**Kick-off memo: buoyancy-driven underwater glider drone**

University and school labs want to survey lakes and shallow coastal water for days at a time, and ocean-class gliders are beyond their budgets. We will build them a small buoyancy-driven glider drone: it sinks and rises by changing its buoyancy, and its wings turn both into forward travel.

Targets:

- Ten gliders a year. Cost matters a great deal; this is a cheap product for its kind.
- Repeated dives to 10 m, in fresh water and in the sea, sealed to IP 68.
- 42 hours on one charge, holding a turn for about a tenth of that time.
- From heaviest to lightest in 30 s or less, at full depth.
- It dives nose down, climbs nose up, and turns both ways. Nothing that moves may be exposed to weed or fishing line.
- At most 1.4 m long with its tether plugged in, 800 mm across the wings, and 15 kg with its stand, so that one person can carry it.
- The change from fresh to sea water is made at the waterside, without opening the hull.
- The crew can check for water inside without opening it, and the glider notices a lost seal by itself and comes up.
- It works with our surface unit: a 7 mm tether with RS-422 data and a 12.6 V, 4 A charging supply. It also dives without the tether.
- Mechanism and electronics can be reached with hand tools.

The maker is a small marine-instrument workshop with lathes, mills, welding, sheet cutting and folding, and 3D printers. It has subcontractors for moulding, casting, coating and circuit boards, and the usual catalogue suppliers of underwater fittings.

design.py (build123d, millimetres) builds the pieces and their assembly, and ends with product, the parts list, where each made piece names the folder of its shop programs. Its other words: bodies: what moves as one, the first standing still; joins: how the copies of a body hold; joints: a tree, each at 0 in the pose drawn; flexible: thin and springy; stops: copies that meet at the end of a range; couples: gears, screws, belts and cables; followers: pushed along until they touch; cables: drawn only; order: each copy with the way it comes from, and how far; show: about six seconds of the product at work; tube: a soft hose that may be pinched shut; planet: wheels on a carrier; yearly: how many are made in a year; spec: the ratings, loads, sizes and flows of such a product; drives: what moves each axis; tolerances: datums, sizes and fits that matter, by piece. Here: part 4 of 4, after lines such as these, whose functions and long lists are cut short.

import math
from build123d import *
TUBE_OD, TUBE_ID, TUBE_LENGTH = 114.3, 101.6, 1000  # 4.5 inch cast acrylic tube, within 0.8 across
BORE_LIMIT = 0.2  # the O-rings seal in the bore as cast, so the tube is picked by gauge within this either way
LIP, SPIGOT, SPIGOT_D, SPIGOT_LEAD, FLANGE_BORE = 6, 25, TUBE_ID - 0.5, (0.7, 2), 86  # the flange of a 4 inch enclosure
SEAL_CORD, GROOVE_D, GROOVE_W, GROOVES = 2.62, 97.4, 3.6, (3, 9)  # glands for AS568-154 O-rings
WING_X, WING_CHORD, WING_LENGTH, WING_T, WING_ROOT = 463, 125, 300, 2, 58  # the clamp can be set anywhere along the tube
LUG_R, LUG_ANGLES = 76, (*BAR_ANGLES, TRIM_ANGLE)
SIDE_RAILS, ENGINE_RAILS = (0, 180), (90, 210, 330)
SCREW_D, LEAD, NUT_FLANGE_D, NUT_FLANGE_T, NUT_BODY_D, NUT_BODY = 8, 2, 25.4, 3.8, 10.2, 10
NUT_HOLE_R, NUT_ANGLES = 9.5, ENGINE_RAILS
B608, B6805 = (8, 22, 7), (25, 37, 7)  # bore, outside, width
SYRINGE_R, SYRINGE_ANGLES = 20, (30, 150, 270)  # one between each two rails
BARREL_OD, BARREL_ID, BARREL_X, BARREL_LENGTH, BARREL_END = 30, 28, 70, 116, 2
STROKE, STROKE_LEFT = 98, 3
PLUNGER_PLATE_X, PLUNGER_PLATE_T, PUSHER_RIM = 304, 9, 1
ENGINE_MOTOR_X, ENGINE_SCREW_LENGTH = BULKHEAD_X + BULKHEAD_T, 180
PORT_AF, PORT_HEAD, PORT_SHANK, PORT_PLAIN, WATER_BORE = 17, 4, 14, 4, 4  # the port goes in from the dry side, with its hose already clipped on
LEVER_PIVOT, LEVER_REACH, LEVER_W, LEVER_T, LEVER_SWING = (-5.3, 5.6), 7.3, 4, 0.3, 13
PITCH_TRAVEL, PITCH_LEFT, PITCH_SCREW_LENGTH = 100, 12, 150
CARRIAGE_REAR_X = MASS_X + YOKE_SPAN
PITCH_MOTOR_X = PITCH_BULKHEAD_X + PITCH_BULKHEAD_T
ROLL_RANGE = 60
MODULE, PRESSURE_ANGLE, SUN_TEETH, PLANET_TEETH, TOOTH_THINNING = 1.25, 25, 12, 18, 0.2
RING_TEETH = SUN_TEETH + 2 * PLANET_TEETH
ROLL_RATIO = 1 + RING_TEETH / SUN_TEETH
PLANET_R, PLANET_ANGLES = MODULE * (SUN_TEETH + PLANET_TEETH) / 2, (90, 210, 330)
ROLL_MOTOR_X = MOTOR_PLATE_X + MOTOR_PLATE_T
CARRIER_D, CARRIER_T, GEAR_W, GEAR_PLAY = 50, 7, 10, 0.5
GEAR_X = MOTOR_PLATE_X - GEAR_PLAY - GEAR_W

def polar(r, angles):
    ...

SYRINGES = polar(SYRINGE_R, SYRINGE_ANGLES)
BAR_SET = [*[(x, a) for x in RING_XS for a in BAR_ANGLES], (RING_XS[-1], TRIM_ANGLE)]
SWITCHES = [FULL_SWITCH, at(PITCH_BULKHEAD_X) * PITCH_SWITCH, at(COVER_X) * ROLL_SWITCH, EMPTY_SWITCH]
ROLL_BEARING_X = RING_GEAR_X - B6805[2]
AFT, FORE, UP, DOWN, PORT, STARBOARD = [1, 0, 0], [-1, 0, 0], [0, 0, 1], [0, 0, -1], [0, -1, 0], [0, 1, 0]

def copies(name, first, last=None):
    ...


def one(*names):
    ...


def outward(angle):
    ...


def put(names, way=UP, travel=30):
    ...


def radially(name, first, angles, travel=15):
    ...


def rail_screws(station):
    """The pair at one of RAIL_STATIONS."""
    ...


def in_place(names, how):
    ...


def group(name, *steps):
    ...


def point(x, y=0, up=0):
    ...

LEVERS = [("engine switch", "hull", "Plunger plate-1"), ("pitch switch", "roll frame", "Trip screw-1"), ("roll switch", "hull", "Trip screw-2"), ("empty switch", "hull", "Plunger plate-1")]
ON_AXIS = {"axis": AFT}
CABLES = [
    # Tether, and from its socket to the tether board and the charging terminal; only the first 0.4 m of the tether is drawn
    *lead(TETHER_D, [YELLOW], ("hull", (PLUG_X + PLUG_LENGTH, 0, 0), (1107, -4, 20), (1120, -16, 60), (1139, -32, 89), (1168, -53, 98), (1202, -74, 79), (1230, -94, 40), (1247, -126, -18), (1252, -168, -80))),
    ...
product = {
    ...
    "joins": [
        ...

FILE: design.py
        # The caps are a friction fit. 0.3 bar is drawn off through the vent plug's check valve, and the compass's barometer watches it: the glider surfaces if it fails.
        # With the syringes full and the hull 30 K warmer, 0.18 bar is left, which holds each cap with 150 N besides the 100 N of its O-rings.
        # To open the hull, the vent plug is unscrewed, and a wedge in the slots of the lip starts the cap against the O-rings alone.
        *[[c, "Hull tube-1", "press"] for c in copies("Tube seal", 1, 4)],
        # Inserts are melted into their holes, not pressed
        *[[f"Bar insert-{k + 1}", f"Ballast ring-{k // 3 + 1}", "press"] for k in range(9)],
        *[[c, f"{seat}-1", "press"] for name, count, seat in (
            ("Post insert", 3, "Front mount"), ("Retainer insert", 3, "Engine bulkhead"), ("Hub insert", 3, "Planet carrier"), ("Stop insert", 1, "Roll output plate"),
            ("Gear insert", 4, "Gear cover"), ("Deck insert", 4, "Autopilot deck"), ("Frame insert", 4, "Board frame"),
        ) for c in copies(name, 1, count)],
        # Pins and bearings are also shut in at both ends, since a press fit in PLA creeps
        *[[c, "Planet carrier-1", "press"] for c in copies("Planet pin", 1, 3)],
        ["Bearing 6805 outer-1", "Gear cover-1", "press"],
        ["Bearing 608 outer-1", "Roll end plate-1", "press"],
        *[[f"Branch hose-{k}", f"{stub}-{k}", "press"] for k in range(1, 4) for stub in ("Hose barb", "Luer adapter")],
        *[[f"Luer adapter-{k}", f"Syringe barrel-{k}", "press"] for k in range(1, 4)],  # half a turn of its lugs in the collar's thread wedges and locks each cone; the thread is left out
        *[["Main hose-1", stub, "press"] for stub in one("Water port", "Manifold")],
        *[[f"Branch clip-{k + 1}", f"Branch hose-{k // 2 + 1}", "crimp"] for k in range(6)],
        *[[c, "Main hose-1", "crimp"] for c in copies("Main clip", 1, 2)],
        ["Thrust collar-1", "Engine screw-1", "clamp"],
        ["Detent magnet-1", "Rear joint plate-1", "glue"],
        ["Detent magnet-2", "Roll end plate-1", "glue"],
        ["Cord rod-1", "Pitch bulkhead-1", "glue"],
        ["Sun gear-1", "Roll shaft-1", "press"],
        ["Trunk tie-1", "Rear joint plate-1", "tie"],
        ["Rail tie-1", "Engine rail-1", "tie"],
        ["Rail tie-2", "Roll rail-1", "tie"],
        ["Blanking cap-1", "Tether socket-1", "press"],  # the eye of its strap is stretched over the thread
        ["Loom tie-1", "Roll motor plate-1", "tie"],
        ["Contact sockets-1", "Socket board-1", "solder"],
        ["Contact pins-1", "Pin board-1", "solder"],
        *[[c, "Control board-1", "solder"] for c in copies("Driver socket", 1, 4)],
        *[[f"Stepper driver-{k // 2 + 1}", f"Driver socket-{k + 1}", "press"] for k in range(4)],
        ["Battery pack-1", "Pitch mass-1", "glue"],  # both on double-sided foam tape, which peels off
        ["Compass-1", "Rear plate-1", "glue"],
    ],
    "joints": [
        {"name": "buoyancy", "type": "slide", "on": "hull", "moves": "plungers", "at": point(PLUNGER_PLATE_X), **ON_AXIS, "range": [STROKE_LEFT - STROKE, STROKE_LEFT]},
        {"name": "engine screw", "type": "hinge", "on": "hull", "moves": "engine rotor", "at": point(ENGINE_MOTOR_X), **ON_AXIS},
        {"name": "roll", "type": "hinge", "on": "hull", "moves": "roll frame", "at": point(ROLL_BEARING_X + B6805[2] / 2), **ON_AXIS, "range": [-ROLL_RANGE, ROLL_RANGE]},
        {"name": "sun", "type": "hinge", "on": "hull", "moves": "roll rotor", "at": point(ROLL_MOTOR_X), **ON_AXIS},
        *[{"name": f"planet {k + 1}", "type": "hinge", "on": "roll frame", "moves": f"planet {k + 1}", "at": point(GEAR_X + GEAR_W / 2, *spot), **ON_AXIS} for k, spot in enumerate(polar(PLANET_R, PLANET_ANGLES))],
        {"name": "pitch", "type": "slide", "on": "roll frame", "moves": "carriage", "at": point(CARRIAGE_REAR_X), **ON_AXIS, "range": [PITCH_LEFT - PITCH_TRAVEL, PITCH_LEFT]},
        {"name": "pitch screw", "type": "hinge", "on": "roll frame", "moves": "pitch rotor", "at": point(PITCH_MOTOR_X), **ON_AXIS},
        *[
            {"name": name, "type": "hinge", "on": body, "moves": name, "at": list(Plane(switch).from_local_coords((LEVER_PIVOT[0], 0, LEVER_PIVOT[1]))), "axis": list(Plane(switch).y_dir), "range": [0, LEVER_SWING]}
            for (name, body, _), switch in zip(LEVERS, SWITCHES)
        ],
    ],
    "stops": [
        {"joint": "buoyancy", "at": STROKE_LEFT - STROKE, "between": one("Plunger seal", "Syringe barrel")},
        {"joint": "buoyancy", "at": STROKE_LEFT, "between": one("Plunger plate", "Engine stop screw")},
        {"joint": "pitch", "at": PITCH_LEFT - PITCH_TRAVEL, "between": one("Carriage plate", "Roll end plate")},
        {"joint": "pitch", "at": PITCH_LEFT, "between": one("Nut plate", "Pitch bulkhead")},
        *[{"joint": "roll", "at": end, "between": one("Stop screw", "Gear cover")} for end in (-ROLL_RANGE, ROLL_RANGE)],
    ],
    "couples": [
        {"follows": "engine screw", "drive": "buoyancy", "ratio": -360 / LEAD, "between": one("Engine screw", "Lead nut")},
        {"follows": "pitch screw", "drive": "pitch", "ratio": -360 / LEAD, "between": ["Pitch screw-1", "Lead nut-2"]},
        {"follows": "sun", "drive": "roll", "ratio": ROLL_RATIO, "between": one("Sun gear", "Planet gear"), "planet": True},
        *[{"follows": f"planet {k}", "drive": "roll", "ratio": -RING_TEETH / PLANET_TEETH, "between": [f"Planet gear-{k}", "Ring gear-1"], "planet": True} for k in (1, 2, 3)],
    ],
    "followers": [{"joint": name, "between": [f"Switch lever-{k}", cam], "toward": -1} for k, (name, _, cam) in enumerate(LEVERS, 1)],  # each returns by its switch's own spring
    "drives": [  # both lead screws lock themselves; a bank is held by the roll motor's current, and without it the carriage hangs level
        {"joint": "buoyancy", "by": one("Engine motor", "Engine screw"), "rated": 300, "peak": 540, "speed": 4, "brake": False},
        {"joint": "pitch", "by": one("Pitch motor", "Pitch screw"), "rated": 150, "peak": 350, "speed": 10, "brake": False},
        {"joint": "roll", "by": one("Roll motor", "Roll shaft"), "rated": 1.0, "peak": 1.5, "speed": 60, "brake": False},
    ],
    "cables": CABLES,
    "tolerances": {"Hull tube": {"features": [{"at": [TUBE_ID / 2, 0, GROOVES[1]], "size": [-BORE_LIMIT, BORE_LIMIT]}]}},
    # O-rings are stretched on, hoses bent onto their stubs, and ear clips slid on with the hose and then crimped
    # Thrust collar and lead nuts are screwed along their screws, not slid
    "order": [
        group("front mount", put(one("Front mount")), put(copies("Post insert", 1, 3), AFT), put(one("Bow weight"), FORE), put(copies("Bow screw", 1, 2), AFT, 50)),
        group("front cap", put(one("Seal flange")), in_place(copies("Tube seal", 1, 2), "opened"), put(["@front mount"], AFT), put(copies("Mount screw", 1, 4), AFT, 50)),
        group(
            "manifold",  # the clips are crimped here, on the bench
            put(one("Manifold")), put(one("Main hose"), FORE), in_place(["Main clip-2"], "opened"), put(one("Water port"), FORE), in_place(one("Main clip"), "opened"),
            radially("Hose barb", 1, SYRINGE_ANGLES), put(copies("Branch hose", 1, 3), AFT), in_place([f"Branch clip-{k}" for k in (1, 3, 5)], "opened"),
        ),
        *[group(f"syringe {k}", put([f"{part}-{k}" for part in ("Syringe barrel", "Plunger seal", "Plunger")]), put(copies("Luer adapter", k), FORE)) for k in (1, 2, 3)],
        *[group(
            name,
            put(copies("Switch bracket", n)), put([f"End switch-{k}", f"Switch lever-{k}"], STARBOARD), put(copies("Switch screw", 2 * k - 1, 2 * k), STARBOARD),
        ) for name, n, k in (("full switch", 1, 1), ("empty switch", 2, 4))],
        group(
            "engine drive",
            put(one("Engine bulkhead")), put(copies("Retainer insert", 1, 3), FORE), put(one("Engine motor", "Engine screw"), AFT, 200), put(copies("Engine motor screw", 1, 4), FORE, 200),
            put(copies("Motor rail", 1, 2), AFT, 70), put(copies("Motor rail screw", 1, 2), FORE, 200),
            put(one("Thrust bearing seat", "Thrust bearing race"), FORE, 200), put(one("Bearing retainer"), FORE, 200), put(copies("Retainer screw", 1, 3), FORE, 200),
            put(one("Thrust spacer"), FORE, 200), put(one("Thrust collar"), FORE, 200),
        ),
        group(
            "front joint",
            put(one("Front joint plate")), put(one("Engine driver"), FORE), put(copies("Driver screw", 1, 2), FORE), put(one("Fan"), AFT), put(copies("Fan screw", 1, 2), AFT),
            put(one("Socket board"), AFT), put(one("Contact sockets"), AFT), put(copies("Contact screw", 1, 2), AFT),
        ),
        group(
            "front section",
            put(one("Nozzle plate")), put(["@manifold"], FORE), put(one("Manifold screw"), AFT, 40),
            [put([f"@syringe {k}"], AFT, 280) for k in (1, 2, 3)], in_place([f"Branch clip-{k}" for k in (2, 4, 6)], "opened"),
            put(one("Barrel holder"), AFT, 150), put(one("Plunger plate"), AFT), put(one("Lead nut"), AFT), radially("Plunger clip", 1, NUT_ANGLES, 40), put(copies("Engine nut screw", 1, 3), AFT, 40),
            [{"put": copies("Flange nut", k + 1), "path": [[-10, 0, 0], [30 * c for c in outward(a)]]} for k, a in enumerate(NUT_ANGLES)],
            put(copies("Engine rail", 1, 3), AFT, 300), put(copies("Engine rail screw", 1, 3), FORE, 90), radially("Holder screw", 1, ENGINE_RAILS),
            put(["@full switch"]), put(["@empty switch"]), put(one("Bracket screw")), radially("Engine stop screw", 1, ENGINE_RAILS, 25),
            put(["@engine drive"], AFT, 190), put(copies("Engine rail screw", 4, 6), AFT, 90), put(["@front joint"], AFT), rail_screws(0), in_place(one("Rail tie"), "tied"),
            put(["@front cap"], FORE, 90), put(copies("Post screw", 1, 3), AFT, 20),
            put(one("Feed seal"), FORE), put(one("Face seal"), FORE), put(one("Front plate"), FORE), put(one("Feed nut"), FORE),
            put(one("Nose cone"), FORE), put(copies("Fairing bush", 1, 6), FORE, 130), put(copies("Cap screw", 1, 6), FORE, 130),
        ),
        group(
            "rear cap",
            put(["Seal flange-2"]), in_place(copies("Tube seal", 3, 4), "opened"), put(["Face seal-2"], AFT), put(one("Rear plate"), AFT),
            put(copies("Feed seal", 2, 5), AFT), put(one("Tether socket", "Power switch", "Pressure sensor", "Vent"), AFT), put(copies("Feed nut", 2, 5), FORE, 40),
            put(one("Compass"), FORE, 40), in_place(one("Blanking cap"), "opened"),
            put(one("Tail shroud"), AFT, 40), put(copies("Fairing bush", 7, 12), AFT, 60), put(copies("Cap screw", 7, 12), AFT, 60),
            put(one("Rear mount"), FORE), put(copies("Mount screw", 5, 8), FORE, 40),
        ),
        group("planet carrier", put(one("Planet carrier")), put(copies("Planet pin", 1, 3), AFT), put(copies("Hub insert", 1, 3), FORE)),
        group(
            "gear output",
            put(one("Gear cover")), put(copies("Gear insert", 1, 4), AFT), put(one("Bearing 6805 outer", "Bearing 6805 inner"), AFT),
            put(["End switch-3", "Switch lever-3"], FORE), put(copies("Switch screw", 5, 6), FORE),
            put(one("Ring gear"), AFT), put(["@planet carrier"], AFT, 50), put(one("Hub spacer"), FORE), put(one("Roll output plate"), FORE), put(copies("Hub screw", 1, 3), FORE, 40),
            put(one("Stop insert"), FORE), put(one("Stop screw"), FORE, 40), put(["Trip screw-2"], UP, 20), put(copies("Planet gear", 1, 3), AFT),
        ),
        group("deck", put(one("Autopilot deck")), put(copies("Deck insert", 1, 4), DOWN)),
        group("control board", put(one("Control board")), put(copies("Driver socket", 1, 4)), put(copies("Stepper driver", 1, 2))),
        group(
            "board stack",
            put(one("Board frame")), put(copies("Frame insert", 1, 4)), put(one("Tether board")), put(copies("Tether board screw", 1, 4)),
            put(["@deck"]), put(["@control board"], DOWN), put(copies("Control board screw", 1, 4), DOWN, 40),
        ),
        group(
            "carriage",
            put(one("Nut plate")), put(["Lead nut-2"], AFT), put(copies("Pitch nut screw", 1, 3), AFT), put(copies("Flange nut", 4, 6), FORE), put(one("Trip screw"), AFT),
            put(one("Pitch mass"), DOWN), put(copies("Yoke screw", 1, 2), UP, 60), put(one("Battery pack"), FORE, 160), put(one("Carriage plate"), FORE), put(copies("Mass screw", 1, 2), FORE),
            put(one("Cord clip")), put(one("Cord clip screw")),
        ),
        group(
            "rear joint",
            put(one("Rear joint plate")), put(one("Detent magnet"), AFT), put(copies("Alignment pin", 1, 3), FORE), put(copies("Pin screw", 1, 3), AFT),
            put(one("Roll journal"), AFT), put(one("Journal washer"), FORE, 40), put(one("Journal screw"), FORE, 45),
            put(one("Pin board"), FORE, 40), put(one("Contact pins"), FORE, 40), put(copies("Float washer", 1, 2), FORE, 45), put(copies("Contact screw", 3, 4), FORE, 45),
        ),
        group(
            "roll end",
            put(one("Roll end plate")), put(["Detent magnet-2"], FORE), put(one("Bearing 608 outer", "Bearing 608 inner"), AFT),
            put(copies("Keeper washer", 1, 2), AFT), put(copies("Keeper screw", 1, 2), AFT), put(["@rear joint"], FORE), put(["Journal washer-2"], AFT), put(["Journal screw-2"], AFT),
        ),
        group(
            "pitch unit",
            put(one("Pitch bulkhead")), put(one("Pitch motor", "Pitch screw"), AFT, 180), put(copies("Pitch motor screw", 1, 4), FORE, 160),
            put(["End switch-2", "Switch lever-2"]), put(copies("Switch screw", 3, 4)), put(["Cord clip-2"]), put(["Cord clip screw-2"]), put(one("Cord rod"), FORE),
            put(copies("Roll rail", 1, 2), FORE, 330), rail_screws(2), put(["@carriage"], FORE, 280), put(["@roll end"], FORE), rail_screws(1),
        ),
        group(
            "rear section",
            put(one("Roll motor plate")), put(one("Roll motor", "Roll shaft"), AFT, 50), put(copies("Roll motor screw", 1, 4), FORE), put(one("Sun gear"), FORE),
            put(["@gear output"], FORE), put(copies("Gear screw", 1, 4), AFT, 80), put(copies("Tail rail", 1, 2), AFT, 50), rail_screws(4),
            put(["@board stack"], UP, 90), put(copies("Deck screw", 1, 4), UP, 60), put(["@rear cap"], AFT), rail_screws(5), put(["@pitch unit"], FORE, 50), rail_screws(3),
            in_place([*one("Loom tie", "Trunk tie"), "Rail tie-2"], "tied"),
        ),
        *[group(
            f"ballast ring {k + 1}",
            put(copies("Ballast ring", k + 1)), radially("Bar insert", 3 * k + 1, LUG_ANGLES), radially("Grip cord", 2 * k + 5, (0, 180), 10),
        ) for k in range(3)],
        *[group(f"wing clamp {k + 1}", put(copies("Wing clamp", k + 1)), put(copies("Grip cord", 2 * k + 1, 2 * k + 2), way, 70)) for k, way in enumerate((DOWN, UP))],
        group(
            "glider",
            put(one("Hull tube")), put(["@wing clamp 2"], DOWN, 70), put(copies("Wing", 1, 2), UP, 70), put(["@wing clamp 1"], UP, 70),
            put(copies("Wing screw", 1, 4), UP, 70), put(copies("Wing nut", 1, 4), DOWN, 70),
            put(["@ballast ring 2"], FORE, 400), put(["@ballast ring 1"], FORE, 110), put(["@ballast ring 3"], AFT, 80),
            put(copies("Ballast bar", 1, 2), FORE, 980), put(one("Trim bar"), AFT, 130), radially("Bar set screw", 1, [a for _, a in BAR_SET]),
            put(copies("Ring screw", 1, 3), PORT, 80), put(copies("Ring nut", 1, 3), STARBOARD, 80),
            put(["@front section"], FORE, 480), put(["@rear section"], AFT, 580), put(one("Vent plug", "Tether plug"), AFT, 40),
        ),
        put(copies("Cradle", 1, 2)),
        put(["@glider"], UP, 100),
    ],

    "show": [
        {"move": {"buoyancy": STROKE_LEFT - STROKE, "pitch": PITCH_LEFT}, "seconds": 1.8},  # blow the syringes, nose up: climb
        {"move": {"roll": ROLL_RANGE}, "seconds": 0.8},  # bank into a turn
        {"move": {"buoyancy": STROKE_LEFT, "pitch": PITCH_LEFT - PITCH_TRAVEL, "roll": 0}, "seconds": 1.8},  # flood them, nose down: dive
        {"move": {"roll": -ROLL_RANGE}, "seconds": 0.8},
        {"move": {"buoyancy": 0, "pitch": 0, "roll": 0}, "seconds": 1},
    ],
    "spec": {
        "size": [None, 2 * (WING_ROOT + WING_LENGTH), None],
        "grams": 12000,
        "volts": 11.1,
        "ip": 68,
        # 75 Wh less 5% for the last blow, which the gauge calls for, at 1.69 W on dives of 10 m and 290 s with 150 mL exchanged: engine 1.27 W, pitch 0.19, roll 0.15 (banked a tenth of the time),
        # logic, compass and barometer 0.08, asleep between readings. Idle drivers are switched off, and the tether board has no power.
        # A constant bank leaves 28 hours, full strokes 36.
        "run_hours": 42,
        "flows": [{"of": "water", "bar": 1.3, "in": point(1 - LIP - PORT_SHANK), "out": point(BARREL_X + BARREL_END + 5, *SYRINGES[0]), "bore": 2}],
        "work": [{"drive": "buoyancy", "by": "motor", "out": "buoyancy", "travel": STROKE, "newtons": 270, "rated": 300}],
        "loads": [{"joint": "buoyancy", "newtons": 270}],  # three plungers at 10 m: 185 from the water, 55 from the hull's vacuum, 30 of seal friction
    },
}
